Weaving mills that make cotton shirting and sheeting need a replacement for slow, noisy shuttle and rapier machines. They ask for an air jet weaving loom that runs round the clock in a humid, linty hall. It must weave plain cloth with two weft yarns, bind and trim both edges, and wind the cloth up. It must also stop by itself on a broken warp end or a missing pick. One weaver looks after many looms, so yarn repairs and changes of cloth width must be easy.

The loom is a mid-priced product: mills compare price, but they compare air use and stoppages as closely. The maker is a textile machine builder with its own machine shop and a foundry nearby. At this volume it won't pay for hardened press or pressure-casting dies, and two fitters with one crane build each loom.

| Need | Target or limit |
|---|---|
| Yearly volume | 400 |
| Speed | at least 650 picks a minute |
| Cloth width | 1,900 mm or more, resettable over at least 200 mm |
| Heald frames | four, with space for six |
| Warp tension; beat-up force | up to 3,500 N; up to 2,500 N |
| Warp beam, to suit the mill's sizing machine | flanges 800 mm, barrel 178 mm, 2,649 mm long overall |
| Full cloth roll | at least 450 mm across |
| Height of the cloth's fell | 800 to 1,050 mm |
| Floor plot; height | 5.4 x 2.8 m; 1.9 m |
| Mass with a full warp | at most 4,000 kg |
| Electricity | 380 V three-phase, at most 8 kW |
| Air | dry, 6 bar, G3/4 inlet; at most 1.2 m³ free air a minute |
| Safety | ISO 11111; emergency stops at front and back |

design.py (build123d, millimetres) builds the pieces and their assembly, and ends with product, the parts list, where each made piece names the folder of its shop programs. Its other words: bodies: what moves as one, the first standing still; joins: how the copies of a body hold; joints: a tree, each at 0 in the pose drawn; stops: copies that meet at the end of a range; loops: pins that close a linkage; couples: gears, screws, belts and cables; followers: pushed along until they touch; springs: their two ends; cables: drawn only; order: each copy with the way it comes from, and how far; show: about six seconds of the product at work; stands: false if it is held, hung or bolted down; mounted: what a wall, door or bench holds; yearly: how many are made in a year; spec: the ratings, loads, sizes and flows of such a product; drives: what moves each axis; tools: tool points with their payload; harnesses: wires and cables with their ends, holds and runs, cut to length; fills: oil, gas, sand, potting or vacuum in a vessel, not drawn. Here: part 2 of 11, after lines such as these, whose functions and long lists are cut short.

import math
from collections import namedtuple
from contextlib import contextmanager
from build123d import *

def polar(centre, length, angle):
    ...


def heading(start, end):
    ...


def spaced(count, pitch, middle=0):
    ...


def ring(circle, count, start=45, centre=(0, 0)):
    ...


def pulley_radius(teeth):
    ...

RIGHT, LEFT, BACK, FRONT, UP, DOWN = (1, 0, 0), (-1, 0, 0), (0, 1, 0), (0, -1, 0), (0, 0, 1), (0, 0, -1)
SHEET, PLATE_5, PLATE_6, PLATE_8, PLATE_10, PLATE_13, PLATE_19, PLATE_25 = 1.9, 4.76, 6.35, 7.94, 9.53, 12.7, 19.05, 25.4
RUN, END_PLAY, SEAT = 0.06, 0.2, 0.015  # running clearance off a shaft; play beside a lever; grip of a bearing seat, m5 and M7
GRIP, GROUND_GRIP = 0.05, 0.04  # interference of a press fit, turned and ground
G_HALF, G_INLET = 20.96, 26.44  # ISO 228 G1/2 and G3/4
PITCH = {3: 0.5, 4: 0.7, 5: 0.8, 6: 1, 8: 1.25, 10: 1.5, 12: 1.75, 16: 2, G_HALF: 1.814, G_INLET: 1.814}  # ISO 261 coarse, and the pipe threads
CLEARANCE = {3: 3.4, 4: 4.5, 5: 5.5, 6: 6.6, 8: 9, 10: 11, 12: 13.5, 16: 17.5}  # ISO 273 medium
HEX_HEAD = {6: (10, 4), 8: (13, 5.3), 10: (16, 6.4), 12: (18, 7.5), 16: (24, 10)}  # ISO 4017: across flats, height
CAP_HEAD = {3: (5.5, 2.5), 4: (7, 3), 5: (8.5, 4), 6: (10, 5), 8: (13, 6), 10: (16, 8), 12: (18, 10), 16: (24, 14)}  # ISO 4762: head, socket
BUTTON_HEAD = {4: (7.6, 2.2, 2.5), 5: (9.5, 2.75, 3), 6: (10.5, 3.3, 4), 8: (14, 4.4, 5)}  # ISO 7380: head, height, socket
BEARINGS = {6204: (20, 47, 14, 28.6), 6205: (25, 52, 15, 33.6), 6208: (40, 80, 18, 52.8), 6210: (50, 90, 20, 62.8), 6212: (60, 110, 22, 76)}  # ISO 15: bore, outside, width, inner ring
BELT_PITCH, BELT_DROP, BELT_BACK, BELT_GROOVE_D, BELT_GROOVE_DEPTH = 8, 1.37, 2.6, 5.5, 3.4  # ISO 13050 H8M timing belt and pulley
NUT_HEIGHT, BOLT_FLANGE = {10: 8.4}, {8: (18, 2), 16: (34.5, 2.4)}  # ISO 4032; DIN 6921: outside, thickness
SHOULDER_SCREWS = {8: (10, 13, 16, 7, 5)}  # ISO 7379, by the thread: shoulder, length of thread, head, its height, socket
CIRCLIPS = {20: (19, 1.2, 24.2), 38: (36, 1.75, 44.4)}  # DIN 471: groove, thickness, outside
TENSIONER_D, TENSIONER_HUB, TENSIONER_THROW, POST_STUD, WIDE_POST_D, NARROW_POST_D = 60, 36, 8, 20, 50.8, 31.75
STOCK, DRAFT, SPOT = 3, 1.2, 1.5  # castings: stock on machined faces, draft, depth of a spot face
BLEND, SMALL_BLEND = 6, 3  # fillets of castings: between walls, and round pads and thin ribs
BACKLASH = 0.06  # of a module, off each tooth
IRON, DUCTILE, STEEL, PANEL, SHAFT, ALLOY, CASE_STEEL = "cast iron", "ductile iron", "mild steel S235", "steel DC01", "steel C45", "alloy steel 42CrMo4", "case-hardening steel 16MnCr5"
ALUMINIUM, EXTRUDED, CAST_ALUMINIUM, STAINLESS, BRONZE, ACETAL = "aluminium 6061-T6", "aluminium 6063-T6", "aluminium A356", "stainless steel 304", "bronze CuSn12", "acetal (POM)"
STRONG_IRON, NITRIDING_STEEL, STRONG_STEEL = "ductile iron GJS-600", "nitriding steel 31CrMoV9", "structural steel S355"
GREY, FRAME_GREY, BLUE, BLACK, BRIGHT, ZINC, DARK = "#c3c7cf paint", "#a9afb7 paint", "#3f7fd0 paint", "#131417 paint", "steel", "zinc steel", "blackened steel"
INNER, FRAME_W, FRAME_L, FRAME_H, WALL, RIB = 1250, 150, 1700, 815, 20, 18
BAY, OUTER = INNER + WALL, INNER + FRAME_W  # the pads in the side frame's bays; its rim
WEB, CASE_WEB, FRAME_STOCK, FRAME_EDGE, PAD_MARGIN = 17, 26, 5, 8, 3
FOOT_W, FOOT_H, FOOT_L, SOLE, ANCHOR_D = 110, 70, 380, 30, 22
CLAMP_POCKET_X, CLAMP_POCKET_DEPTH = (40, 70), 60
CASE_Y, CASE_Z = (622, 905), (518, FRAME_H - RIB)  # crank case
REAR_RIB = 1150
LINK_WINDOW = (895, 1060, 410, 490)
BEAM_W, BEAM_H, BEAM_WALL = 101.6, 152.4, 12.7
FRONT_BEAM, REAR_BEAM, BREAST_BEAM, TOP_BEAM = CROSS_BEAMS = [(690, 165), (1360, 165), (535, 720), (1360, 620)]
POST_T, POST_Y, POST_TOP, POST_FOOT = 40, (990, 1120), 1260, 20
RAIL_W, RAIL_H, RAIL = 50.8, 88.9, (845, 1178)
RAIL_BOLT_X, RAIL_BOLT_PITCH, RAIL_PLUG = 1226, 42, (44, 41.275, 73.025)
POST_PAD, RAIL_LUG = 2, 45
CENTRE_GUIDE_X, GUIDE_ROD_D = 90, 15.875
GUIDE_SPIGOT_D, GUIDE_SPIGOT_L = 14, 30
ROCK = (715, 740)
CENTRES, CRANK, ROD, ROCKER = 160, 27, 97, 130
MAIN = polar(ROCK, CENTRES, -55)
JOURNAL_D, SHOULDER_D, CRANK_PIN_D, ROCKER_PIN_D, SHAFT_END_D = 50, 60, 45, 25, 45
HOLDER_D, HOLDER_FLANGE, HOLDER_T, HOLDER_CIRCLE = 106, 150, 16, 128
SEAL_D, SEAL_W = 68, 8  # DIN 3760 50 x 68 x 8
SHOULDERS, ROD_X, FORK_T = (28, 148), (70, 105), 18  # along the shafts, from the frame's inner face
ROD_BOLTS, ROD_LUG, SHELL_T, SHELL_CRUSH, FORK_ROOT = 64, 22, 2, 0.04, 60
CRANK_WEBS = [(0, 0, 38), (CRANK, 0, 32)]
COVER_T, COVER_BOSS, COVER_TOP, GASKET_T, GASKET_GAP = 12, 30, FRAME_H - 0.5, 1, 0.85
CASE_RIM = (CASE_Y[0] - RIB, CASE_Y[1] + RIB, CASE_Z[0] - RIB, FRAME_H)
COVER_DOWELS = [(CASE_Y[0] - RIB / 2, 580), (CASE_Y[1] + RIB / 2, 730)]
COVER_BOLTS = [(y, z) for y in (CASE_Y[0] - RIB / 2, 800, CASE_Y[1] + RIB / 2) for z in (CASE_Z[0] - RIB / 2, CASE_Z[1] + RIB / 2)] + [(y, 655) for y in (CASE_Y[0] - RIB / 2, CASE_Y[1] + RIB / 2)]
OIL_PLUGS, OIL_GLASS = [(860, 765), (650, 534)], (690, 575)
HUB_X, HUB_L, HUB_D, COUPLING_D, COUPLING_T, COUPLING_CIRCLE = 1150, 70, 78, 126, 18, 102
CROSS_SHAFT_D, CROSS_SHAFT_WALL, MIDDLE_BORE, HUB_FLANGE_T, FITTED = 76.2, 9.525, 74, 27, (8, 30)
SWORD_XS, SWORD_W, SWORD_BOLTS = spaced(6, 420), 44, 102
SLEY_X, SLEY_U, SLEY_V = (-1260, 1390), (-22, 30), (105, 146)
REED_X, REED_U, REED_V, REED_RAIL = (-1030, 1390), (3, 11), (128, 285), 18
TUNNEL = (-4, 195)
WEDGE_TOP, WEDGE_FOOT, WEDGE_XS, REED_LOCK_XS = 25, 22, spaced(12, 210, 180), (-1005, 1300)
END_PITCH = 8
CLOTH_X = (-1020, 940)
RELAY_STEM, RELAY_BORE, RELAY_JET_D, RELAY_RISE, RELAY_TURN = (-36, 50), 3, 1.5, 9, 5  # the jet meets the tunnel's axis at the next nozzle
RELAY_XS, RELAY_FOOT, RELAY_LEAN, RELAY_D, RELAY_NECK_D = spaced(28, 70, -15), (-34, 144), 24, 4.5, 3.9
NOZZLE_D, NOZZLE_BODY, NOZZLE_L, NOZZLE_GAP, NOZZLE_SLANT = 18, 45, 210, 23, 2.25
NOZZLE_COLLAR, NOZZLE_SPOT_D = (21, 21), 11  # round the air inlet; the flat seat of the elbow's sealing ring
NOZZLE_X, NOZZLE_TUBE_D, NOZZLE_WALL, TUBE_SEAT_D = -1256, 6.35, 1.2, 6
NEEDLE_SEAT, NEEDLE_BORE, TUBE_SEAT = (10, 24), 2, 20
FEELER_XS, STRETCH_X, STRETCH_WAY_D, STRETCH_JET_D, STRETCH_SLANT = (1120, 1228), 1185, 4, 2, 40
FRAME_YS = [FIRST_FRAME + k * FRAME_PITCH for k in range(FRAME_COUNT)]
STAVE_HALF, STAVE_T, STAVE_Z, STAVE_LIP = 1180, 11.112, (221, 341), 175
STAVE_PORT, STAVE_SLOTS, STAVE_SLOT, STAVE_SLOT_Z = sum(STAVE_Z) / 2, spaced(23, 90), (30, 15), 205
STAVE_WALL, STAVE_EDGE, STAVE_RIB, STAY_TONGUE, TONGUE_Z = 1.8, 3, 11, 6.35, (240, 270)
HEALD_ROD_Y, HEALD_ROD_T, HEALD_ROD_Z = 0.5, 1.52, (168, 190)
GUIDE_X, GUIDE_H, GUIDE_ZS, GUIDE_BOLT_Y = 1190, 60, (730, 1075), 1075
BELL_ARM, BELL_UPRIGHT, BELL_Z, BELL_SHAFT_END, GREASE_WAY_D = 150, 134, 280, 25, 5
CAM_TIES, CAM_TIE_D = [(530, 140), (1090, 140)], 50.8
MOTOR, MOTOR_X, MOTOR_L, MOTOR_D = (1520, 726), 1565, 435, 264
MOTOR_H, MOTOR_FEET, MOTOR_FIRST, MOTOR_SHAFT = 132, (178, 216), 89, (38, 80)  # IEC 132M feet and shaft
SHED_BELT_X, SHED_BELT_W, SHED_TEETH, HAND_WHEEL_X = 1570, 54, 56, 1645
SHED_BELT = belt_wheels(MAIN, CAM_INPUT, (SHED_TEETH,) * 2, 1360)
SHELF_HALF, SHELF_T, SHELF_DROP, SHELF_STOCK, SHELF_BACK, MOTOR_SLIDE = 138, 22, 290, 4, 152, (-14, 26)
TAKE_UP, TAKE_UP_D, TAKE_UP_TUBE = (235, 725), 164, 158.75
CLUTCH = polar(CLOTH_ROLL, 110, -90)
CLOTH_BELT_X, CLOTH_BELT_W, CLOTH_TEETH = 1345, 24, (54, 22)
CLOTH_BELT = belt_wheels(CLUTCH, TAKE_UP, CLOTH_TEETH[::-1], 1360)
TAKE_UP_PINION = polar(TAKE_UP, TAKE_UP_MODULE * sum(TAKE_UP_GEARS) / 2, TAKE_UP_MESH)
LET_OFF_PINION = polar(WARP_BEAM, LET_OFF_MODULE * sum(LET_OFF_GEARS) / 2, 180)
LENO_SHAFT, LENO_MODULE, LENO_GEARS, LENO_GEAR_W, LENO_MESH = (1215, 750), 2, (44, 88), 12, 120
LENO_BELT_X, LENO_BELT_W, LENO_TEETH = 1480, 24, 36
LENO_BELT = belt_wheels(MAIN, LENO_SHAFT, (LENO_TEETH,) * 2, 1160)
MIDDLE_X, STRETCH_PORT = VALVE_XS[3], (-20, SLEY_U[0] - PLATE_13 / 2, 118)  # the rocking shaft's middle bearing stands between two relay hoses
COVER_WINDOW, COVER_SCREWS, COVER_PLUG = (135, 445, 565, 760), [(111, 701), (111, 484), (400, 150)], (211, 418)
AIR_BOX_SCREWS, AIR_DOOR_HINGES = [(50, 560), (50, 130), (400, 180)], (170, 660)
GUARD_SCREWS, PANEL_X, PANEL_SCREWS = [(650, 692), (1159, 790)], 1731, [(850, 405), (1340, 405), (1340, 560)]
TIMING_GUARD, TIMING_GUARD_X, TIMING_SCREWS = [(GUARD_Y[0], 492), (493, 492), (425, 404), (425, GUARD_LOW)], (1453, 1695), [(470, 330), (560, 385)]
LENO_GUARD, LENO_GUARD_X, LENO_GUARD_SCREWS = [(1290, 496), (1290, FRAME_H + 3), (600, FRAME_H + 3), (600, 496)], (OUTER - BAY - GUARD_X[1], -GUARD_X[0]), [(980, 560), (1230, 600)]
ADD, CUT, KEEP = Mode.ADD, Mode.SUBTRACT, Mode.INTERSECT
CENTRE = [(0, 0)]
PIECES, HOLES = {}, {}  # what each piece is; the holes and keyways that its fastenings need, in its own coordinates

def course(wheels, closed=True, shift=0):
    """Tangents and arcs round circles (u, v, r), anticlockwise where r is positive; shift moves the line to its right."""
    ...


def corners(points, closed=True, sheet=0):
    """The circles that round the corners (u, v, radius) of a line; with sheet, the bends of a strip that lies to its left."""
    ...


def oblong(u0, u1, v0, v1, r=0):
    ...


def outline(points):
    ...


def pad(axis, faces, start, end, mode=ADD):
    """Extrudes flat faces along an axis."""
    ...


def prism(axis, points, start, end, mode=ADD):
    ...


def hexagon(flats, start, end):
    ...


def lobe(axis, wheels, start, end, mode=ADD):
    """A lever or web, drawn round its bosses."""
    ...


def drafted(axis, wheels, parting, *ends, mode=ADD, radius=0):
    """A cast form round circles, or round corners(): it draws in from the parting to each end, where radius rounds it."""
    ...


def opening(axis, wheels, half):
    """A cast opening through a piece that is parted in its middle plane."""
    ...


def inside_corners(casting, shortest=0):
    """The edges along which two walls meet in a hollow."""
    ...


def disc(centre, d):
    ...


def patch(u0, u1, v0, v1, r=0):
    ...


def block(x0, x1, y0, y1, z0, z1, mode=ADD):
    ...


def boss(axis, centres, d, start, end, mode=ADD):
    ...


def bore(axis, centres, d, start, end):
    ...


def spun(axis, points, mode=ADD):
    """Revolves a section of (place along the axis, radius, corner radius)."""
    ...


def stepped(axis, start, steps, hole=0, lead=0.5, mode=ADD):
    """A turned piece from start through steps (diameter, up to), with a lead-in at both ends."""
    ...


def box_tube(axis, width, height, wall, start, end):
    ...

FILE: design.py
def bent_rod(points, d, radius):
    with BuildPart() as part:
        with BuildLine():
            FilletPolyline(*points, radius=radius)
        with BuildSketch(Plane(points[0], z_dir=Vector(points[1]) - Vector(points[0]))):
            Circle(d / 2)
        sweep()
    return part.part


def flank(module, teeth, backlash):
    """(radius, half angle of the tooth) up a 20 degree involute flank."""
    pitch, angle = module * teeth / 2, math.radians(20)
    base, root, tip = pitch * math.cos(angle), pitch - 1.25 * module, pitch + module
    thickness = module * math.pi / 2 - backlash
    half = lambda r: math.degrees(thickness / (2 * pitch) + math.tan(angle) - angle - math.tan(a := math.acos(min(base / r, 1))) + a)
    low = max(base, root)
    return [(r, half(r)) for r in [root] * (root < base) + [low + (tip - low) * f for f in (0, 0.25, 0.6, 1)]]


def spur_gear(module, teeth, start, end):
    """Involute teeth about X, one of them on +y."""
    side, edges = flank(module, teeth, BACKLASH * module), []
    if len(side) > 4:  # below the base circle the flank runs in to a fillet
        root, half = side[0]
        side[:1] = [(root + up * module, half + math.degrees(wider * module / root)) for up, wider in ((0, 0.22), (0.25, 0.05)) if root + 1.2 * up * module < side[1][0]]
    for k in range(teeth):
        rise, fall = ([Vector(polar((0, 0), r, 360 * k / teeth + s * a)) for r, a in side] for s in (-1, 1))
        for points in (rise, fall):
            edges += [Edge.make_spline(points[-4:])] + [Edge.make_line(a, b) for a, b in zip(points[:-4], points[1:])]
        edges += [Edge.make_three_point_arc(rise[-1], polar((0, 0), side[-1][0], 360 * k / teeth), fall[-1]), Edge.make_line(fall[0], polar((0, 0), side[0][0], 360 * (k + 1) / teeth - side[0][1]))]
    pad("X", [Face(Wire(edges))], start, end)


def belt_teeth(teeth, start, end):
    """The grooved rim of an 8M pulley about X."""
    radius = pulley_radius(teeth)
    boss("X", CENTRE, 2 * radius, start, end)
    bore("X", ring(2 * (radius - BELT_GROOVE_DEPTH) + BELT_GROOVE_D, teeth, 180 / teeth), BELT_GROOVE_D, start, end)


def belt(wheels, thickness, start, end):
    pad("X", [Face(Wire(course(wheels, shift=thickness)), [Wire(course(wheels))])], start, end)


def housing_seat(number):
    return BEARINGS[number][1] - SEAT


def circlip_groove(d, start, axis="X"):
    """DIN 471."""
    groove, thickness, _ = CIRCLIPS[d]
    spun(axis, oblong(start, start + thickness + 0.1, groove / 2, d), CUT)


def drill(piece):
    """Cuts the holes, threads and keyways of the piece's fastenings. Each runs down its own -z."""
    tools = []
    for kind, place, sizes in HOLES.get(piece, {}).values():
        if kind == "hole":
            d, top, depth = sizes
            tool = Solid.make_cylinder(d / 2, top + depth, Plane.XY.offset(-depth))
        elif kind == "thread":
            d, top, depth = sizes
            core, floor = (d - PITCH[d]) / 2, depth + 2 * PITCH[d]
            tool = Solid.revolve(Plane.ZX * outline([(top, 0), (top, d / 2), (-depth, d / 2), (-depth, core), (-floor, core), (-floor, 0)]), 360, Axis.Z)
        else:
            width, length, depth = sizes
            ends = (length - width) / 2
            tool = Solid.extrude(Face(Wire(course([(-ends, 0, width / 2), (ends, 0, width / 2)]))), (0, 0, -depth))
        tools.append(place * tool)
    if tools:
        add(tools, mode=CUT)


def male(d, length):
    return [{"male": True, "d": d, "pitch": PITCH[d], "from": [0, 0, 0], "to": [0, 0, -length]}]


def entry(**facts):
    def note(function):
        folder = function.__name__.removeprefix("make_")
        PIECES[folder.replace("_", " ").capitalize()] = facts if "bought" in facts else {"folder": folder, **facts}
        return function

    return note


def made(material, finish, **more):
    return entry(material=material, finish=finish, **more)


def bought(name, material, finish, grams, **more):
    return entry(bought=name, material=material, finish=finish, grams=grams, **more)


# ---- Pieces: standard parts
def make_hex_bolt(d, length):
    flats, height = HEX_HEAD[d]
    with BuildPart() as part:
        with BuildSketch():
            RegularPolygon(flats / 2, 6, major_radius=False)
        extrude(amount=height)
        boss("Z", CENTRE, d, -length, 0)
    return part.part


def make_flange_bolt(d, length):
    flange, thickness = BOLT_FLANGE[d]
    with BuildPart() as part:
        stepped("Z", -length, [(d, 0), (flange, thickness)])
        hexagon(HEX_HEAD[d][0], thickness, d)
    return part.part


def make_fitted_screw(d, length):
    shoulder, thread, head, height, socket = SHOULDER_SCREWS[d]
    with BuildPart() as part:
        stepped("Z", -length - thread, [(d, -length), (shoulder - SEAT, 0), (head, height)])
        with BuildSketch(Plane.XY.offset(height)):
            RegularPolygon(socket / 2, 6, major_radius=False)
        extrude(amount=-0.55 * height, mode=CUT)
    return part.part


def make_cap_screw(d, length):
    head, socket = CAP_HEAD[d]
    with BuildPart() as part:
        stepped("Z", -length, [(d, 0), (head, d)], lead=0.08 * d)
        with BuildSketch(Plane.XY.offset(d)):
            RegularPolygon(socket / 2, 6, major_radius=False)
        extrude(amount=-0.55 * d, mode=CUT)
    return part.part


def make_button_screw(d, length):
    head, height, socket = BUTTON_HEAD[d]
    with BuildPart() as part:
        spun("Z", [(-length, 0), (-length, d / 2), (0, d / 2), (0, head / 2), (height, head / 2, 0.85 * height), (height, 0)])
        with BuildSketch(Plane.XY.offset(height)):
            RegularPolygon(socket / 2, 6, major_radius=False)
        extrude(amount=-0.6 * height, mode=CUT)
    return part.part


def make_set_screw(d, length):
    with BuildPart() as part:
        stepped("Z", -length, [(d, 0)])
        with BuildSketch():
            RegularPolygon(d / 4, 6, major_radius=False)
        extrude(amount=-0.4 * length, mode=CUT)
    return part.part


def make_nut(d):
    with BuildPart() as part:
        with BuildSketch():
            RegularPolygon(HEX_HEAD[d][0] / 2, 6, major_radius=False)
            Circle(d / 2, mode=CUT)
        extrude(amount=NUT_HEIGHT[d])
    return part.part


def make_circlip(d):
    groove, thickness, outside = CIRCLIPS[d]
    ears = [(groove / 2 + 2.6, y) for y in spaced(2, 6)]
    with BuildPart() as part:
        boss("Z", CENTRE, outside, 0, thickness)
        boss("Z", ears, 5, 0, thickness)
        bore("Z", CENTRE, groove, 0, thickness)
        bore("Z", ears, 2, 0, thickness)
        block(0, outside, -0.8, 0.8, 0, thickness, CUT)
    return part.part


def make_dowel(d, length):
    with BuildPart() as part:
        stepped("Z", 0, [(d, length)])
    return part.part


def make_key(width, height, length):
    with BuildPart() as part:
        with BuildSketch():
            SlotOverall(length, width)
        extrude(amount=height)
    return part.part


def make_bearing_inner(number):
    hole, _, width, split = BEARINGS[number]
    with BuildPart() as part:
        stepped("Z", 0, [(split, width)], hole, 0)
    return part.part


def make_bearing_outer(number):
    _, outside, width, split = BEARINGS[number]
    with BuildPart() as part:
        stepped("Z", 0, [(outside, width)], split + 0.1, 0.3)
    return part.part


@bought("grease nipple DIN 71412 A M6", STEEL, ZINC, 4, threads=male(6, 5.5))
def make_grease_nipple():
    with BuildPart() as part:
        with BuildSketch():
            RegularPolygon(3.5, 6, major_radius=False)
        extrude(amount=3)
        spun("Z", [(-5.5, 0), (-5.5, 3), (3, 3), (5, 2.2), (7.5, 3.4, 1.5), (10, 1.5), (10, 0)])
        bore("Z", CENTRE, 2, -5.5, 8)
    return part.part


def shaft_seal(shaft_d, outside):
    lip, rim = shaft_d / 2, outside / 2
    with BuildPart() as part:
        spun("X", [(0, rim), (SEAL_W, rim), (SEAL_W, rim - 3), (2, rim - 3), (2, lip + 3), (7, lip + 2), (7, lip), (5, lip), (0, lip + 1.5)])
    return part.part


TENSIONERS = {width: f"flanged belt tensioner roller 60 x {width} on ball bearings, with eccentric hub" for width in (CLOTH_BELT_W, SHED_BELT_W)}


def tensioner_hub(width):
    """Turned about its bolt by the pin hole, then clamped."""
    with BuildPart() as part:
        stepped("X", -4, [(TENSIONER_HUB, width + 4)])
        bore("X", [(TENSIONER_THROW, 0)], CLEARANCE[12], -4, width + 4)
        bore("X", [(-11, 0)], 5, width - 4, width + 4)
    return part.part


def tensioner_roller(width):
    with BuildPart() as part:
        stepped("X", -2, [(TENSIONER_D + 8, 1), (TENSIONER_D, width - 1), (TENSIONER_D + 8, width + 2)], TENSIONER_HUB + RUN)
    return part.part


@bought(TENSIONERS[SHED_BELT_W], STEEL, ZINC, 350)
def make_wide_tensioner_hub():
    return tensioner_hub(SHED_BELT_W)


@bought(TENSIONERS[SHED_BELT_W], STEEL, ZINC, 600)
def make_wide_tensioner_roller():
    return tensioner_roller(SHED_BELT_W)


@bought(TENSIONERS[CLOTH_BELT_W], STEEL, ZINC, 220)
def make_narrow_tensioner_hub():
    return tensioner_hub(CLOTH_BELT_W)


@bought(TENSIONERS[CLOTH_BELT_W], STEEL, ZINC, 350)
def make_narrow_tensioner_roller():
    return tensioner_roller(CLOTH_BELT_W)


POST_THREAD = [{"male": True, "d": 16, "pitch": 2, "from": [-4, 0, 0], "to": [-POST_STUD, 0, 0]}]


def tensioner_post(d, belt_x, name):
    """Screwed into the side frame with a tommy bar."""
    length = belt_x - 4 - BAY
    with BuildPart() as part:
        stepped("X", -POST_STUD, [(16, -4), (13, 0), (d, length)], lead=1.5)
        bore("Z", [(length - 48, 0)], 9, -d, d)
        drill(name)
    return part.part


@made(STEEL, ZINC)
def make_shedding_tensioner_post():
    """Bolted through the side frame, since the cams pull both spans of the belt in turn."""
    with BuildPart() as part:
        stepped("X", 0, [(WIDE_POST_D, SHED_BELT_X - 4 - BAY)], lead=1)
        drill("Shedding tensioner post")
    return part.part


@made(STEEL, ZINC, threads=POST_THREAD)
def make_cloth_tensioner_post():
    return tensioner_post(NARROW_POST_D, CLOTH_BELT_X, "Cloth tensioner post")


@made(STEEL, ZINC, threads=POST_THREAD)
def make_leno_tensioner_post():
    return tensioner_post(NARROW_POST_D, LENO_BELT_X, "Leno tensioner post")


def tensioner_foot(wheels):
    """Where the post stands: the eccentric points along the belt, in the middle of its throw."""
    return polar(wheels[1], TENSIONER_THROW, heading(wheels[0], wheels[2]))


# ---- Pieces: frame
FRAME_PADS = {  # centre, width and height of the machined pads in the bays
    -1: [(TAKE_UP_PINION, 146, 146), (LET_OFF_PINION, 142, 142), (CLUTCH, 108, 108), (LENO_SHAFT, 66, 66), *((tensioner_foot(belt), 44, 44) for belt in (CLOTH_BELT, LENO_BELT)), *((p, 32, 32) for p in LENO_GUARD_SCREWS + AIR_BOX_SCREWS)],
    1: [((MOTOR[0], MOTOR[1] - MOTOR_H - SHELF_DROP / 2), 2 * SHELF_HALF, SHELF_DROP), (LENO_SHAFT, 66, 66), (tensioner_foot(SHED_BELT), 60, 60), *((p, 60, 60) for p in CAM_TIES), *((p, 32, 32) for p in COVER_SCREWS + PANEL_SCREWS + TIMING_SCREWS)],
}


def pad_outline(centre, width, height, margin=0):
    (y, z), (w, h) = centre, (width / 2 + margin, height / 2 + margin)
    return disc(centre, 2 * w) if width == height else patch(y - w, y + w, z - h, z + h, 14 + margin)


def side_frame_casting(side):
    """Ribbed and open outward, with the crank case in its upper middle; parted at the inner face. Origin: inner face, front foot."""
    low, high, relief, edge = FOOT_H + RIB, FRAME_H - RIB, 12, FRAME_EDGE
    inner, rim = -side * FRAME_STOCK, side * (FRAME_W + FRAME_STOCK)
    bays = [(RIB + 3, CASE_Y[0] - RIB, low, high), (CASE_Y[1] + RIB, REAR_RIB, *CASE_Z), (CASE_Y[0], REAR_RIB, low, CASE_Z[0] - RIB), (REAR_RIB + RIB, FRAME_L - RIB, low, high)]
    with BuildPart() as part:
        drafted("X", corners([(0, -edge), (FOOT_L - edge, -edge), (FOOT_L + relief, relief, 10), (FRAME_L - FOOT_L - relief, relief, 10), (FRAME_L - FOOT_L + edge, -edge), (FRAME_L + edge, -edge), (FRAME_L + edge, FRAME_H + edge), (0, FRAME_H + edge, 16)]), inner, rim)
        drafted("X", patch(-50, FRAME_L + 50, -50, FOOT_H + 2), rim, side * FOOT_W, mode=CUT, radius=5)
        drafted("X", patch(90, FRAME_L - 40, SOLE - 4, FOOT_H - 5, 12), side * FOOT_W, side * 40, mode=CUT, radius=5)
        for bay, floor in [(bay, WEB) for bay in bays] + [((*CASE_Y, *CASE_Z), CASE_WEB)]:
            drafted("X", patch(*bay, 15), rim, side * floor, mode=CUT, radius=5)
        for pad_sizes in FRAME_PADS[side]:
            drafted("X", pad_outline(*pad_sizes), side * WEB, side * (WALL + FRAME_STOCK))
        fillet(inside_corners(part.part), SMALL_BLEND)
        windows = [disc(centre, HOLDER_D - 2 * FRAME_STOCK) for centre in (ROCK, MAIN, TAKE_UP)] + [patch(*LINK_WINDOW, 12)] * (side > 0)
        for window in windows + [disc(centre, 50) for centre in ((760, 360), (1230, 360))]:  # the last two take lifting bars
            drafted("X", window, side * (CASE_WEB + 1), inner, mode=CUT)
    return part.part


def side_frame(side, name):
    with BuildPart() as part:
        add(side_frame_casting(side))
        block(0, side * FRAME_W, -1, FRAME_L, 0, FRAME_H, KEEP)
        pad("X", [Face(Wire(course(pad_outline(*sizes, PAD_MARGIN)))) for sizes in FRAME_PADS[side]], side * WALL, side * FRAME_W, CUT)
        prism("Y", oblong(*(side * x for x in CLAMP_POCKET_X), SOLE, FOOT_H, 6), 0, CLAMP_POCKET_DEPTH, CUT)  # for the anchor clamp
        bore("Z", [(side * 75, y) for y in (FOOT_L - 80, FRAME_L - 120)], ANCHOR_D, 0, SOLE)  # anchor bolts
        bore("X", [ROCK, MAIN, TAKE_UP], HOLDER_D, 0, side * (CASE_WEB + 2 * STOCK))
        bore("X", [LENO_SHAFT], housing_seat(6204), side * 3, side * WALL)
        bore("X", [LENO_SHAFT], 40, 0, side * WALL)
        drill(name)
    return part.part


@made(IRON, FRAME_GREY)
def make_side_frame_left():
    return side_frame(-1, "Side frame left")


@made(IRON, FRAME_GREY)
def make_side_frame_right():
    return side_frame(1, "Side frame right")


def cross_beam(name):
    with BuildPart() as part:
        box_tube("X", BEAM_W, BEAM_H, BEAM_WALL, PLATE_19 - INNER, INNER - PLATE_19)
        drill(name)
    return part.part


@made(STEEL, FRAME_GREY)
def make_breast_beam():
    return cross_beam("Breast beam")


@made(STEEL, FRAME_GREY)
def make_bottom_beam():
    return cross_beam("Bottom beam")


@made(STEEL, FRAME_GREY)
def make_top_beam():
    return cross_beam("Top beam")


@made(STEEL, FRAME_GREY)
def make_beam_plate():
    width, height = 186, 170
    with BuildPart() as part:
        with BuildSketch(Plane.YZ):
            RectangleRounded(width, height, 12)
            Circle(10, mode=CUT)  # vent for welding
        extrude(amount=-PLATE_19)
        drill("Beam plate")
    return part.part


def centre_foot_casting():
    """Parted at the face that bears on the beam. Origin: on the floor under that face."""
    half, toe, back, height, t = 68, -66, 34, 215, 18
    with BuildPart() as part:
        for x in (-half, half - 14):
            drafted("Y", patch(x, x + 14, -STOCK, 140), 0, toe)
        prism("X", [(toe + 8, 0), (toe + 8, t), (-t, 120), (0, 120), (0, 0)], -half, half, KEEP)
        drafted("Y", patch(-half, half, -STOCK - 1, t + 1), 0, toe)
        drafted("Y", corners([(-half, -STOCK - 1), (half, -STOCK - 1), (half, height, 8), (-half, height, 8)]), 0, -t - SPOT, STOCK)
        drafted("Y", patch(-half, half, -STOCK - 1, FRONT_BEAM[1] - BEAM_H / 2 + STOCK), 0, back)
        prism("Z", [(-10, toe - 1), (-9, toe + 31, 8.5), (9, toe + 31, 8.5), (10, toe - 1)], -2 * STOCK, t + 1, CUT)  # anchor slot
        fillet(inside_corners(part.part, 20), BLEND)
    return part.part


@made(IRON, "#6d7174 paint")
def make_centre_foot():
    """Props the front beam."""
    with BuildPart() as part:
        add(centre_foot_casting())
        split(bisect_by=Plane.XY)
        block(-100, 100, 0, BEAM_W, FRONT_BEAM[1] - BEAM_H / 2, FRAME_H, CUT)
        drill("Centre foot")
    return part.part


def top_post_casting(side):
    """Stands behind the heald frames and arches forward to the top rail; parted at its inner face. Origin: the frame's inner top edge, over its front foot."""
    top, low, rail_back, guide = POST_TOP - FRAME_H, RAIL[1] - RAIL_H / 2 - FRAME_H, RAIL[0] + RAIL_W / 2, GUIDE_ZS[1] - FRAME_H
    parting, sole = side * POST_PAD, -2 * STOCK
    with BuildPart() as part:
        drafted("X", corners([(POST_Y[0], sole), (POST_Y[1], sole), (POST_Y[1], top, 55), (RAIL[0] - 15, top, 8), (RAIL[0] - 15, low, 8), (POST_Y[0], low, 45)]), parting, side * POST_T)
        drafted("X", patch(POST_Y[0] + 20, POST_Y[1] - 20, 50, top - 30, 30), side * POST_T, side * (POST_T - 8), mode=CUT, radius=4)
        drafted("X", patch(*POST_Y, sole, POST_FOOT + 2 * SPOT), parting, side * 100)
        fillet(inside_corners(part.part), BLEND)
        drafted("X", patch(rail_back - FRAME_STOCK, rail_back + 29, low + 4, low + RAIL_H - 4, 4), parting, -side * RAIL_LUG)
        drafted("X", patch(POST_Y[0] + 4, GUIDE_BOLT_Y + 20, guide - GUIDE_H / 2, guide + GUIDE_H / 2, 8), parting, -side * STOCK)
        fillet(inside_corners(part.part), SMALL_BLEND)
    return part.part


def top_post(side, name):
    with BuildPart() as part:
        add(top_post_casting(side))
        split(bisect_by=Plane.XY)
        block(-side * RAIL_LUG, 0, *POST_Y, 0, POST_TOP, CUT)
        block(-side * RAIL_LUG, 0, 0, RAIL[0] + RAIL_W / 2, 0, POST_TOP, CUT)
        drill(name)
    return part.part


@made(IRON, GREY)
def make_top_post_left():
    return top_post(-1, "Top post left")


@made(IRON, GREY)
def make_top_post_right():
    return top_post(1, "Top post right")


@made(STEEL, GREY)
def make_top_rail():
    with BuildPart() as part:
        box_tube("X", RAIL_W, RAIL_H, PLATE_5, 2 - INNER, INNER - 2)
        bore("Y", [(x, 0) for x in spaced(2, 36)], 16, -RAIL_W / 2, 0)
        drill("Top rail")
    return part.part


@made(STEEL, GREY)
def make_rail_plug():
    """Closes the rail's end, and bears the pull of its bolts."""
    with BuildPart() as part:
        Box(*RAIL_PLUG)
        drill("Rail plug")
    return part.part


@made(STEEL, GREY)
def make_centre_guide_bracket():
    """Rises from the top rail and carries the rod on which the comb hangs."""
    with BuildPart() as part:
        prism("X", [(-25, 0), (40, 0), (40, 70, 10), (75, 85, 8), (75, 125, 12), (15, 125, 15), (-2, 95, 15), (-2, 14, 2), (-25, 14, 3)], -PLATE_25 / 2, PLATE_25 / 2)
        drill("Centre guide bracket")
    return part.part


@made(ALLOY, ZINC)
def make_centre_guide_rod():
    with BuildPart() as part:
        stepped("Y", 0, [(GUIDE_SPIGOT_D + GRIP, GUIDE_SPIGOT_L), (GUIDE_ROD_D, 500)])
    return part.part


@made(ALUMINIUM, "aluminium")
def make_centre_guide_finger():
    """Backs the comb of a deeper harness; parked at the rod's end."""
    with BuildPart() as part:
        lobe("Y", [(0, 0, 20), (0, -42, 10)], 0, PLATE_19)
        bore("Y", CENTRE, 16, 0, PLATE_19)
        drill("Centre guide finger")
    return part.part


COMB_WALL, COMB_DEPTH, COMB_ROOT = 16, 190, 44
COMB_SLOTS = [oblong(*spaced(2, STAVE_T + 0.6, y), -COMB_DEPTH - 10, -COMB_ROOT, 5) for y in FRAME_YS]


@made("phenolic laminate", "#8f949b plastic")
def make_centre_guide_comb():
    """Its teeth stand between the top staves over the whole stroke, and keep them from whipping. Origin: at the rod's height, over the front foot."""
    front, back, hub = FRAME_YS[0] - STAVE_T / 2 - COMB_WALL, FRAME_YS[-1] + STAVE_T / 2 + COMB_WALL, RAIL[0] + 77
    with BuildPart() as part:
        prism("X", [(front, -COMB_DEPTH, 6), (back, -COMB_DEPTH, 6), (back, 20, 6), (hub, 20, 6), (hub, -28, 5), (front, -38, 6)], -PLATE_25 / 2, PLATE_25 / 2)
        pad("X", [outline(slot) for slot in COMB_SLOTS], -PLATE_25, PLATE_25, CUT)
        bore("Y", CENTRE, 16, hub, back)
        drill("Centre guide comb")
    return part.part


# ---- Pieces: beat-up
@made(IRON, FRAME_GREY)
def make_bearing_holder():
    _, outside, width, _ = BEARINGS[6210]
    with BuildPart() as part:
        stepped("X", -HOLDER_T, [(HOLDER_FLANGE, 0), (HOLDER_D - 0.04, SHOULDERS[0])], 56, 1)
        bore("X", CENTRE, housing_seat(6210), SHOULDERS[0] - width, SHOULDERS[0])
        bore("X", CENTRE, outside - 10, 4, SHOULDERS[0])
        bore("X", CENTRE, SEAL_D, -HOLDER_T, SEAL_W - HOLDER_T)
        drill("Bearing holder")
    return part.part


@bought("shaft seal DIN 3760 50x68x8", "rubber NBR", "black rubber", 22)
def make_shaft_seal():
    return shaft_seal(JOURNAL_D, SEAL_D)


def case_cover_casting(side):
    """Parted at the back of its flange. Origin: the frame's rim, over its front foot."""
    joint, parting, top = -side * STOCK, side * (COVER_T + SPOT), side * (COVER_BOSS + STOCK)
    with BuildPart() as part:
        drafted("X", patch(*CASE_RIM[:3], COVER_TOP + STOCK, 10), parting, joint)
        drafted("X", [(*ROCK, 55), (*MAIN, 85)], parting, top)
        fillet(inside_corners(part.part), SMALL_BLEND)
        drafted("X", disc(MAIN, SEAL_D - 2 * STOCK), top, parting, mode=CUT)
        for centre in (ROCK, MAIN):
            drafted("X", disc(centre, BEARINGS[6210][1] - 2 * STOCK), joint, parting, mode=CUT, radius=3)
    return part.part


def case_cover(side, name):
    """Closes the crank case and carries both outer bearings."""
    _, outside, width, _ = BEARINGS[6210]
    floor = SHOULDERS[1] - FRAME_W + width
    with BuildPart() as part:
        add(case_cover_casting(side))
        block(side * GASKET_GAP, side * COVER_BOSS, 0, FRAME_L, 0, COVER_TOP, KEEP)
        bore("X", [ROCK, MAIN], housing_seat(6210), 0, side * floor)
        bore("X", [ROCK, MAIN], outside - 10, 0, side * (floor + 2))
        bore("X", [MAIN], SEAL_D, 0, side * COVER_BOSS)
        for centres, d in (([OIL_GLASS], 38), (OIL_PLUGS + GUARD_SCREWS[:side > 0], 26)):
            bore("X", centres, d, side * COVER_T, side * COVER_BOSS)
        drill(name)
    return part.part


@made(IRON, FRAME_GREY)
def make_case_cover_left():
    return case_cover(-1, "Case cover left")


@made(IRON, FRAME_GREY)
def make_case_cover_right():
    return case_cover(1, "Case cover right")


@made("rubber NBR", "black rubber")
def make_case_gasket():
    """Origin: its middle plane, over the front foot."""
    with BuildPart() as part:
        prism("X", oblong(*CASE_RIM, 10), -GASKET_T / 2, GASKET_T / 2)
        prism("X", oblong(*CASE_Y, *CASE_Z, 15), -GASKET_T, GASKET_T, CUT)
        bore("X", COVER_BOLTS + COVER_DOWELS, CLEARANCE[8], -GASKET_T, GASKET_T)
    return part.part


@bought("filler plug with breather M12", "brass C360", "brass", 30, threads=male(12, 10))
def make_breather_plug():
    with BuildPart() as part:
        with BuildSketch():
            RegularPolygon(8.5, 6, major_radius=False)
        extrude(amount=7)
        stepped("Z", -10, [(12, 10), (16, 16)])
        bore("Z", CENTRE, 5, -10, 10)
        bore("X", [(0, 8.5)], 2, -6, 6)
    return part.part


@bought("oil drain plug M12, with sealing ring", STEEL, ZINC, 24, threads=male(12, 12))
def make_drain_plug():
    with BuildPart() as part:
        stepped("Z", -12, [(12, 0), (18, 4.5)])
        hexagon(13, 4.5, 10)
    return part.part


@bought("oil sight glass G3/4, with sealing ring", "PC", "clear", 9, threads=male(G_INLET, 10))
def make_oil_glass():
    with BuildPart() as part:
        stepped("Z", -10, [(G_INLET, 0), (36, 2)])
        hexagon(30, 2, 8)
        bore("Z", CENTRE, 18, -10, 5)
    return part.part


def cast_round(d, start, end, centre=(0, 0)):
    """A length of shaft along X that lies in the parting."""
    crown = d * math.tan(math.radians(DRAFT))
    add(Pos(0, *centre) * Solid.revolve(Plane.XZ * outline([(start - crown, 0), (start, d / 2), (end, d / 2), (end + crown, 0)]), 360, Axis.X))


SHAFT_START, SHAFT_BLEND = HUB_X - INNER + 1, 4
CRANK_ENDS = {-1: LENO_BELT_X + 46 - INNER, 1: HAND_WHEEL_X + 45 - INNER}


def crankshaft_casting(side):
    """The throw points to +y, in the parting. Origin: the frame's inner face."""
    web = 25
    with BuildPart() as part:
        for span in ((ROD_X[0] - web, ROD_X[0] + STOCK), (ROD_X[1] - STOCK, ROD_X[1] + web)):
            drafted("Z", patch(*span, -70, 70), 0, -40, 40)
        lobe("X", CRANK_WEBS, *SHOULDERS, KEEP)
        cast_round(CRANK_PIN_D + 2 * STOCK, *ROD_X, (CRANK, 0))
        cast_round(SHOULDER_D, SHOULDERS[0] - STOCK, ROD_X[0] - STOCK)
        cast_round(SHOULDER_D, ROD_X[1] + STOCK, SHOULDERS[1] + STOCK)
        fillet(inside_corners(part.part), SHAFT_BLEND)
        cast_round(JOURNAL_D + 2 * STOCK, SHAFT_START - STOCK, SHOULDERS[0])
        cast_round(JOURNAL_D + 2 * STOCK, SHOULDERS[1], FRAME_W + COVER_BOSS + STOCK)
        cast_round(SHAFT_END_D + 2 * STOCK, FRAME_W + COVER_BOSS, CRANK_ENDS[side] + STOCK)
    return part.part


def crankshaft_turning(side):
    """What the lathe leaves standing."""
    with BuildPart() as part:
        stepped("X", SHAFT_START, [(JOURNAL_D + SEAT, SHOULDERS[0]), (130, SHOULDERS[1]), (JOURNAL_D + SEAT, FRAME_W + COVER_BOSS), (SHAFT_END_D, CRANK_ENDS[side])], lead=1)
    return part.part


def crankshaft(side, name):
    with BuildPart() as part:
        add(crankshaft_casting(side))
        add(crankshaft_turning(side), mode=KEEP)
        block(*ROD_X, -70, 70, -70, 70, CUT)
        boss("X", [(CRANK, 0)], CRANK_PIN_D - RUN, *ROD_X)
        drill(name)
    return part.part


@made(STRONG_IRON, BRIGHT)
def make_crankshaft_left():
    return crankshaft(-1, "Crankshaft left")


@made(STRONG_IRON, BRIGHT)
def make_crankshaft_right():
    return crankshaft(1, "Crankshaft right")


ROD_HALF, ROD_EAR = (ROD_X[1] - ROD_X[0]) / 2 - END_PLAY, ROD_BOLTS / 2 + 9
BIG_END_D, SMALL_END_D, OIL_HOLE_D = CRANK_PIN_D + 2 * SHELL_T, ROCKER_PIN_D + 5, 4


def connecting_rod_casting():
    half = ROD_HALF + STOCK
    with BuildPart() as part:
        drafted("X", [(-STOCK, -ROD_EAR, 0), (22, 4 - ROD_EAR, 4), (56, -39, -25), (ROD, 0, 22), (56, 39, -25), (22, ROD_EAR - 4, 4), (-STOCK, ROD_EAR, 0)], 0, -half, half)
        opening("X", disc((0, 0), BIG_END_D - 2 * STOCK), half)
        opening("X", disc((ROD, 0), SMALL_END_D - 2 * STOCK), half)
    return part.part


@made(STRONG_IRON, BRIGHT)
def make_connecting_rod():
    with BuildPart() as part:
        add(connecting_rod_casting())
        block(-ROD_HALF, ROD_HALF, 0, 2 * ROD, -ROD, ROD, KEEP)
        bore("X", CENTRE, BIG_END_D, -ROD_HALF, ROD_HALF)
        bore("X", [(ROD, 0)], SMALL_END_D, -ROD_HALF, ROD_HALF)
        bore("Y", CENTRE, OIL_HOLE_D, ROD, ROD + 22)
        drill("Connecting rod")
    return part.part


def rod_cap_casting():
    half, seat = ROD_HALF + STOCK, -ROD_LUG - SPOT
    with BuildPart() as part:
        drafted("X", corners([(STOCK, -ROD_EAR), (STOCK, ROD_EAR), (seat, ROD_EAR), (seat, 23, 3), (-33, 14, 12), (-33, -14, 12), (seat, -23, 3), (seat, -ROD_EAR)]), 0, -half, half)
        opening("X", disc((0, 0), BIG_END_D - 2 * STOCK), half)
    return part.part


@made(STRONG_IRON, BRIGHT)
def make_rod_cap():
    """Dips into the oil at each turn, and scoops it to the pin."""
    with BuildPart() as part:
        add(rod_cap_casting())
        block(-ROD_HALF, ROD_HALF, -ROD, 0, -ROD, ROD, KEEP)
        bore("X", CENTRE, BIG_END_D, -ROD_HALF, ROD_HALF)
        bore("Y", CENTRE, OIL_HOLE_D, -33, 0)
        drill("Rod cap")
    return part.part


@bought("big-end bearing shell 45 x 49 x 34, steel-backed bronze", BRONZE, "bronze", 42)
def make_big_end_shell():
    """The cap crushes the pair into the rod."""
    with BuildPart() as part:
        stepped("X", -17, [(BIG_END_D + SHELL_CRUSH, 17)], CRANK_PIN_D + SHELL_CRUSH, 0)
        split(bisect_by=Plane.ZX)
        bore("Y", CENTRE, OIL_HOLE_D, 0, BIG_END_D)
    return part.part


@made(BRONZE, "bronze")
def make_small_end_bush():
    with BuildPart() as part:
        stepped("X", -ROD_HALF, [(SMALL_END_D + 0.04, ROD_HALF)], ROCKER_PIN_D + 0.12)  # it closes by 0.03 in the rod, and then runs with 0.05
        bore("Y", CENTRE, OIL_HOLE_D, 0, ROCKER_PIN_D)
    return part.part


def rocker_casting():
    """Forked lever in one with its journals; the arm points to +y, in the parting. Origin: the frame's inner face."""
    with BuildPart() as part:
        drafted("Z", patch(ROD_X[0] - FORK_T, ROD_X[1] + FORK_T, -50, ROCKER + 30), 0, -42, 42)
        lobe("X", [(0, 0, 40), (ROCKER, 0, 23)], *SHOULDERS, KEEP)
        opening("Z", patch(ROD_X[0] + 2, ROD_X[1] - 2, FORK_ROOT + 2, ROCKER + 50, 10), 42)
        cast_round(SHOULDER_D, SHOULDERS[0] - STOCK, SHOULDERS[1] + STOCK)
        fillet(inside_corners(part.part), SHAFT_BLEND)
        cast_round(JOURNAL_D + 2 * STOCK, SHAFT_START - STOCK, SHOULDERS[1] + 20 + STOCK)
    return part.part


def rocker_turning():
    with BuildPart() as part:
        stepped("X", SHAFT_START, [(JOURNAL_D + SEAT, SHOULDERS[0]), (SHOULDER_D + 4, ROD_X[0] - FORK_T - 1), (2 * ROCKER + 48, ROD_X[1] + FORK_T + 1), (SHOULDER_D + 4, SHOULDERS[1]), (JOURNAL_D + SEAT, SHOULDERS[1] + 20)], lead=1)
    return part.part


FORK = oblong(*ROD_X, FORK_ROOT, ROCKER + 50, 10)


@made(DUCTILE, BRIGHT)
def make_rocker():
    with BuildPart() as part:
        add(rocker_casting())
        add(rocker_turning(), mode=KEEP)
        prism("Z", FORK, -45, 45, CUT)
        bore("X", [(ROCKER, 0)], ROCKER_PIN_D, 0, FRAME_W)
        drill("Rocker")
    return part.part


@made(CASE_STEEL, BRIGHT)
def make_rocker_pin():
    with BuildPart() as part:
        stepped("X", ROD_X[0] - FORK_T, [(ROCKER_PIN_D + GROUND_GRIP, ROD_X[1] + FORK_T)], lead=1)
    return part.part


@made(SHAFT, DARK)
def make_coupling_hub():
    """Shrunk on, since the sley's torque reverses at every pick."""
    with BuildPart() as part:
        stepped("X", 0, [(COUPLING_D, HUB_FLANGE_T), (HUB_D, HUB_L)], JOURNAL_D + SEAT - GRIP, 1)
        drill("Coupling hub")
    return part.part


@made(STEEL, DARK)
def make_shaft_flange():
    with BuildPart() as part:
        stepped("X", -COUPLING_T, [(COUPLING_D, 0)], 20, 1)
        drill("Shaft flange")
    return part.part


@made(STRONG_STEEL, DARK)
def make_cross_shaft():
    """The tube of the rocking shaft, and of the shaft that joins the cranks. Its turned journal runs in the middle bearing."""
    start, end = spaced(2, MIDDLE_W + 6, MIDDLE_X)
    with BuildPart() as part:
        stepped("X", COUPLING_T - HUB_X, [(CROSS_SHAFT_D, start), (MIDDLE_BORE - 0.1, end), (CROSS_SHAFT_D, HUB_X - COUPLING_T - SHEET)], CROSS_SHAFT_D - 2 * CROSS_SHAFT_WALL, 0)
    return part.part


@made(PANEL, DARK)
def make_coupling_shim():
    """Chosen by thickness to fill what the shaft leaves between the hubs, so that the bearings get no thrust."""
    with BuildPart() as part:
        boss("X", CENTRE, COUPLING_D, -SHEET, 0)
        drill("Coupling shim")
    return part.part


SWORD_EAR, SWORD_GAP = SWORD_BOLTS / 2 + 13, 0.5


def sword_casting():
    with BuildPart() as part:
        drafted("X", corners([(-SWORD_EAR, -STOCK), (SWORD_EAR, -STOCK), (SWORD_EAR, 32, 5), (SLEY_U[1], 58, 25), (SLEY_U[1], SLEY_V[0] + STOCK), (SLEY_U[0], SLEY_V[0] + STOCK), (SLEY_U[0], 58, 25), (-SWORD_EAR, 32, 5)]), 0, -SWORD_W / 2, SWORD_W / 2)
        opening("X", disc((0, 0), CROSS_SHAFT_D - 5), SWORD_W / 2)
    return part.part


@made(CAST_ALUMINIUM, "aluminium")
def make_sword():
    with BuildPart() as part:
        add(sword_casting())
        block(-SWORD_W, SWORD_W, -100, 100, SWORD_GAP, SLEY_V[0], KEEP)
        bore("X", CENTRE, CROSS_SHAFT_D, -SWORD_W, SWORD_W)
        drill("Sword")
    return part.part


def sword_cap_casting():
    seat = -25 - SPOT
    with BuildPart() as part:
        drafted("X", corners([(SWORD_EAR, STOCK), (-SWORD_EAR, STOCK), (-SWORD_EAR, seat), (-39, seat, 3), (-37, -72, 25), (37, -72, 25), (39, seat, 3), (SWORD_EAR, seat)]), 0, -SWORD_W / 2, SWORD_W / 2)
        opening("X", disc((0, 0), CROSS_SHAFT_D - 5), SWORD_W / 2)
    return part.part


@made(DUCTILE, DARK)
def make_sword_cap():
    """Clamps the sword, and weighs against the sley."""
    with BuildPart() as part:
        add(sword_cap_casting())
        split(bisect_by=Plane.XY.offset(-SWORD_GAP), keep=Keep.BOTTOM)
        bore("X", CENTRE, CROSS_SHAFT_D, -SWORD_W, SWORD_W)
        drill("Sword cap")
    return part.part


MIDDLE_W, MIDDLE_SEAT, MIDDLE_HEEL = 60, BREAST_BEAM[1] + BEAM_H / 2 + SHEET - ROCK[1], BREAST_BEAM[0] - ROCK[0] + 52


def middle_bearing_casting():
    """Origin: on the rocking shaft."""
    top, under, toe, back = MIDDLE_SEAT + 20 + SPOT, MIDDLE_SEAT - STOCK, MIDDLE_HEEL - 82, MIDDLE_HEEL + 7
    with BuildPart() as part:
        drafted("X", corners([(STOCK, -62), (STOCK, 62), (-40, top, 10), (toe, top, 4), (toe, under), (back, under, 5), (back, 0, 10), (-65, -62, 10)]), 0, -MIDDLE_W / 2, MIDDLE_W / 2)
        opening("X", disc((0, 0), MIDDLE_BORE - 5), MIDDLE_W / 2)
    return part.part


@made(IRON, FRAME_GREY)
def make_middle_bearing():
    """Greased plain bearing that hangs from the breast beam."""
    with BuildPart() as part:
        add(middle_bearing_casting())
        split(bisect_by=Plane.XZ)
        block(-MIDDLE_W, MIDDLE_W, MIDDLE_HEEL - 100, MIDDLE_HEEL, 0, MIDDLE_SEAT, CUT)
        bore("X", CENTRE, MIDDLE_BORE, -MIDDLE_W, MIDDLE_W)
        drill("Middle bearing")
    return part.part

def middle_bearing_cap_casting():
    seat, crown = 25 + SPOT, 52 + SPOT
    with BuildPart() as part:
        drafted("X", corners([(-STOCK, 63), (-STOCK, -63), (seat, -63), (seat, -40, 3), (crown, -36, 20), (crown, 36, 20), (seat, 40, 3), (seat, 63)]), 0, -MIDDLE_W / 2, MIDDLE_W / 2)
        opening("X", disc((0, 0), MIDDLE_BORE - 5), MIDDLE_W / 2)
    return part.part


@made(IRON, FRAME_GREY)
def make_middle_bearing_cap():
    with BuildPart() as part:
        add(middle_bearing_cap_casting())
        split(bisect_by=Plane.ZX)
        bore("X", CENTRE, MIDDLE_BORE, -MIDDLE_W, MIDDLE_W)
        bore("Y", CENTRE, GREASE_WAY_D, 0, 52)
        drill("Middle bearing cap")
    return part.part


@made(PANEL, DARK)
def make_bearing_shim():
    """Chosen by thickness to bring the middle bearing to the shaft's height."""
    with BuildPart() as part:
        prism("Z", oblong(-MIDDLE_W / 2, MIDDLE_W / 2, -28, 32, 2), 0, SHEET)
        drill("Bearing shim")
    return part.part


# ---- Pieces: sley
@made(EXTRUDED, "aluminium")
def make_sley():
    (front, back), (low, top) = SLEY_U, SLEY_V
    with BuildPart() as part:
        prism("X", [(front, low, 1), (back, low, 1), (back, top, 1), (WEDGE_TOP, top), (WEDGE_FOOT, REED_V[0]), (REED_U[0], REED_V[0]), (REED_U[0], top), (front, top, 1)], *SLEY_X)
        drill("Sley")
    return part.part


@made(EXTRUDED, "aluminium")
def make_reed_wedge():
    lift = 1
    with BuildPart() as part:
        prism("X", [(REED_U[1], REED_V[0] + lift), (WEDGE_FOOT + (WEDGE_TOP - WEDGE_FOOT) * lift / REED_RAIL, REED_V[0] + lift), (WEDGE_TOP, SLEY_V[1]), (REED_U[1], SLEY_V[1])], *REED_X)
        drill("Reed wedge")
    return part.part


@bought("profile reed for air jet looms 2420 x 157", STAINLESS, "stainless steel", 7500)
def make_reed():
    low, high, v, dent_t = REED_V[0] + REED_RAIL, REED_V[1] - REED_RAIL, TUNNEL[1], 5
    dent = outline([(10, low), (10, high), (5, high), (5, v + 28), (-9, v + 7), (0.5, v + 4), (0.5, v - 4), (-7, v - 7), (5, v - 22), (5, low)])
    with BuildPart() as part:
        prism("X", oblong(*REED_U, REED_V[0], low), *REED_X)
        prism("X", oblong(REED_U[0] - 3, REED_U[1] + 3, high, REED_V[1], 2), *REED_X)
        extrude([Plane.YZ.offset(x - dent_t / 2) * dent for x in range(CLOTH_X[0], REED_X[1] - dent_t, END_PITCH)], dent_t, dir=RIGHT)
    return part.part


def jet(start, way, d):
    """Drilled from outside as far as an air way."""
    with BuildSketch(Plane(start, z_dir=way), mode=Mode.PRIVATE) as mouth:
        Circle(d / 2)
    extrude(mouth.sketch, 10 * d, mode=CUT)


@made(ALUMINIUM, "aluminium")
def make_relay_holder():
    """A rail along the sley, which keeps all jets at one height and angle."""
    face = SLEY_U[0]
    with BuildPart() as part:
        prism("X", [(face, 120), (face, 138.5), (-44, 148.3), (-44, 134), (face - 6, 134), (face - 6, 120)], RELAY_XS[0] - 8, RELAY_XS[-1] + 8)
        drill("Relay holder")
    return part.part


@made(STAINLESS, "stainless steel")
def make_relay_nozzle():
    """Closed tube with a blunt tip, and a barb for the 6 x 4 hose; its jet leaves toward +x."""
    below, above, stem, neck = -RELAY_STEM[0], RELAY_STEM[1], RELAY_D / 2, RELAY_NECK_D / 2
    with BuildPart() as part:
        spun("Z", [(-below, 0), (-below, neck), (4 - below, stem), (4 - below, neck), (7 - below, neck), (7 - below, stem), (above, stem, 2), (above, 0)])
        bore("Z", CENTRE, RELAY_BORE, -below, above - 2)
        jet((0, 0, above - 3.2), Vector(RIGHT).rotate(Axis.Y, -RELAY_RISE), RELAY_JET_D)
    return part.part


TOWER_X, TOWER_U, TOWER_TOP, TOWER_R = (22, NOZZLE_BODY), (SLEY_U[0], 12), TUNNEL[1] + 26, 6


@made(ALUMINIUM, "aluminium")
def make_main_nozzle_holder():
    (left, right), (front, back), sole, foot, length = TOWER_X, TOWER_U, SLEY_V[1], SLEY_V[1] + 10, 85
    with BuildPart() as part:
        prism("Y", [(0, sole), (length, sole), (length, foot), (right, foot, 4.5), (right, foot + 10), (left, foot + 10), (left, foot, 4.5), (0, foot)], front, REED_U[0])
        prism("X", [(front, sole), (back, sole), (back, TOWER_TOP, TOWER_R), (front, TOWER_TOP, TOWER_R)], left, right)
        drill("Main nozzle holder")
    return part.part


@made("stainless steel 303", "stainless steel")
def make_nozzle_body():
    """Air enters at the side, and leaves round the needle's tip into the tube."""
    with BuildPart() as part:
        stepped("X", 0, [NOZZLE_COLLAR, (NOZZLE_D + GRIP, NOZZLE_BODY)], TUBE_SEAT_D)
        bore("X", CENTRE, NEEDLE_SEAT[0], 0, NEEDLE_SEAT[1])
        drill("Nozzle body")
    return part.part


@made("stainless steel 303", "stainless steel")
def make_nozzle_needle():
    with BuildPart() as part:
        stepped("X", -8, [(15, 0), (NEEDLE_SEAT[0] + GRIP, 10), (6, 20), (3.2, 29)], 2, 0.3)
    return part.part


@made(STAINLESS, "stainless steel")
def make_nozzle_tube():
    start, seat, outer = NOZZLE_BODY - TUBE_SEAT, TUBE_SEAT_D / 2 + 0.02, NOZZLE_TUBE_D / 2
    with BuildPart() as part:
        spun("X", [(start, outer - NOZZLE_WALL), (start, seat), (NOZZLE_BODY, seat), (NOZZLE_BODY + 1, outer), (NOZZLE_L, outer), (NOZZLE_L, outer - NOZZLE_WALL)])
    return part.part


@bought("optical weft feeler 24 V", "ABS", "black plastic", 40)
def make_weft_feeler():
    with BuildPart() as part:
        prism("X", [(SLEY_U[0], 118), (SLEY_U[0], 170), (-12, 188), (-12, 204, 2), (-20, 204, 2), (SLEY_U[0] - 6, 174), (SLEY_U[0] - 6, 118)], -8, 8)
        drill("Weft feeler")
    return part.part


@made(ALUMINIUM, "#1c1d20 paint")
def make_stretch_nozzle():
    """Stands before the reed at the exit; its jet along the tunnel holds the pick taut."""
    with BuildPart() as part:
        prism("Y", [(-38, 118), (-2, 118), (-2, 200), (32, 290, 6), (0, 296, 6), (-38, 205)], SLEY_U[0] - PLATE_13, SLEY_U[0])
        bore("Z", [STRETCH_PORT[:2]], STRETCH_WAY_D, STRETCH_PORT[2], TUNNEL[1] + 3)  # air comes in from below
        jet((*STRETCH_PORT[:2], TUNNEL[1]), Vector(RIGHT).rotate(Axis.Z, STRETCH_SLANT), STRETCH_JET_D)
        drill("Stretch nozzle")
    return part.part


@bought("press-on knob 22", "ABS", "#f07a28 plastic", 5)
def make_stretch_knob():
    with BuildPart() as part:
        stepped("Z", -8, [(6.08, 0), (22, 9)], lead=1)
    return part.part


# ---- Pieces: heald frames
def stave(name, edge):
    """A thin-walled box, for the frames are thrown at ten times their weight; edge: thickness of its outer edge."""
    half, (low, top) = STAVE_T / 2, STAVE_Z
    with BuildPart() as part:
        prism("X", [(-half, STAVE_LIP), (HEALD_ROD_Y, STAVE_LIP), (HEALD_ROD_Y, STAVE_LIP + 8), (-2.6, STAVE_LIP + 8), (-2.6, low - 6), (half, low), (half, top, 1), (-half, top, 1)], -STAVE_HALF, STAVE_HALF)
        for z0, z1 in ((low + STAVE_EDGE, STAVE_PORT - STAVE_RIB / 2), (STAVE_PORT + STAVE_RIB / 2, top - edge)):
            prism("X", oblong(STAVE_WALL - half, half - STAVE_WALL, z0, z1, 2), -STAVE_HALF, STAVE_HALF, CUT)
        with BuildSketch(Plane.XZ):
            with Locations([(x, STAVE_SLOT_Z) for x in STAVE_SLOTS]):
                SlotOverall(*STAVE_SLOT)
        extrude(amount=STAVE_T, both=True, mode=CUT)
        drill(name)
    return part.part


@made(EXTRUDED, "aluminium")
def make_top_stave():
    return stave("Top stave", STAVE_EDGE)


@made(EXTRUDED, "aluminium")
def make_bottom_stave():
    return stave("Bottom stave", STAVE_RIB)


@made("stainless spring steel 301", DARK)
def make_heald_rod():
    with BuildPart() as part:
        block(10 - STAVE_HALF, STAVE_HALF - 10, HEALD_ROD_Y, HEALD_ROD_Y + HEALD_ROD_T, *HEALD_ROD_Z)
    return part.part
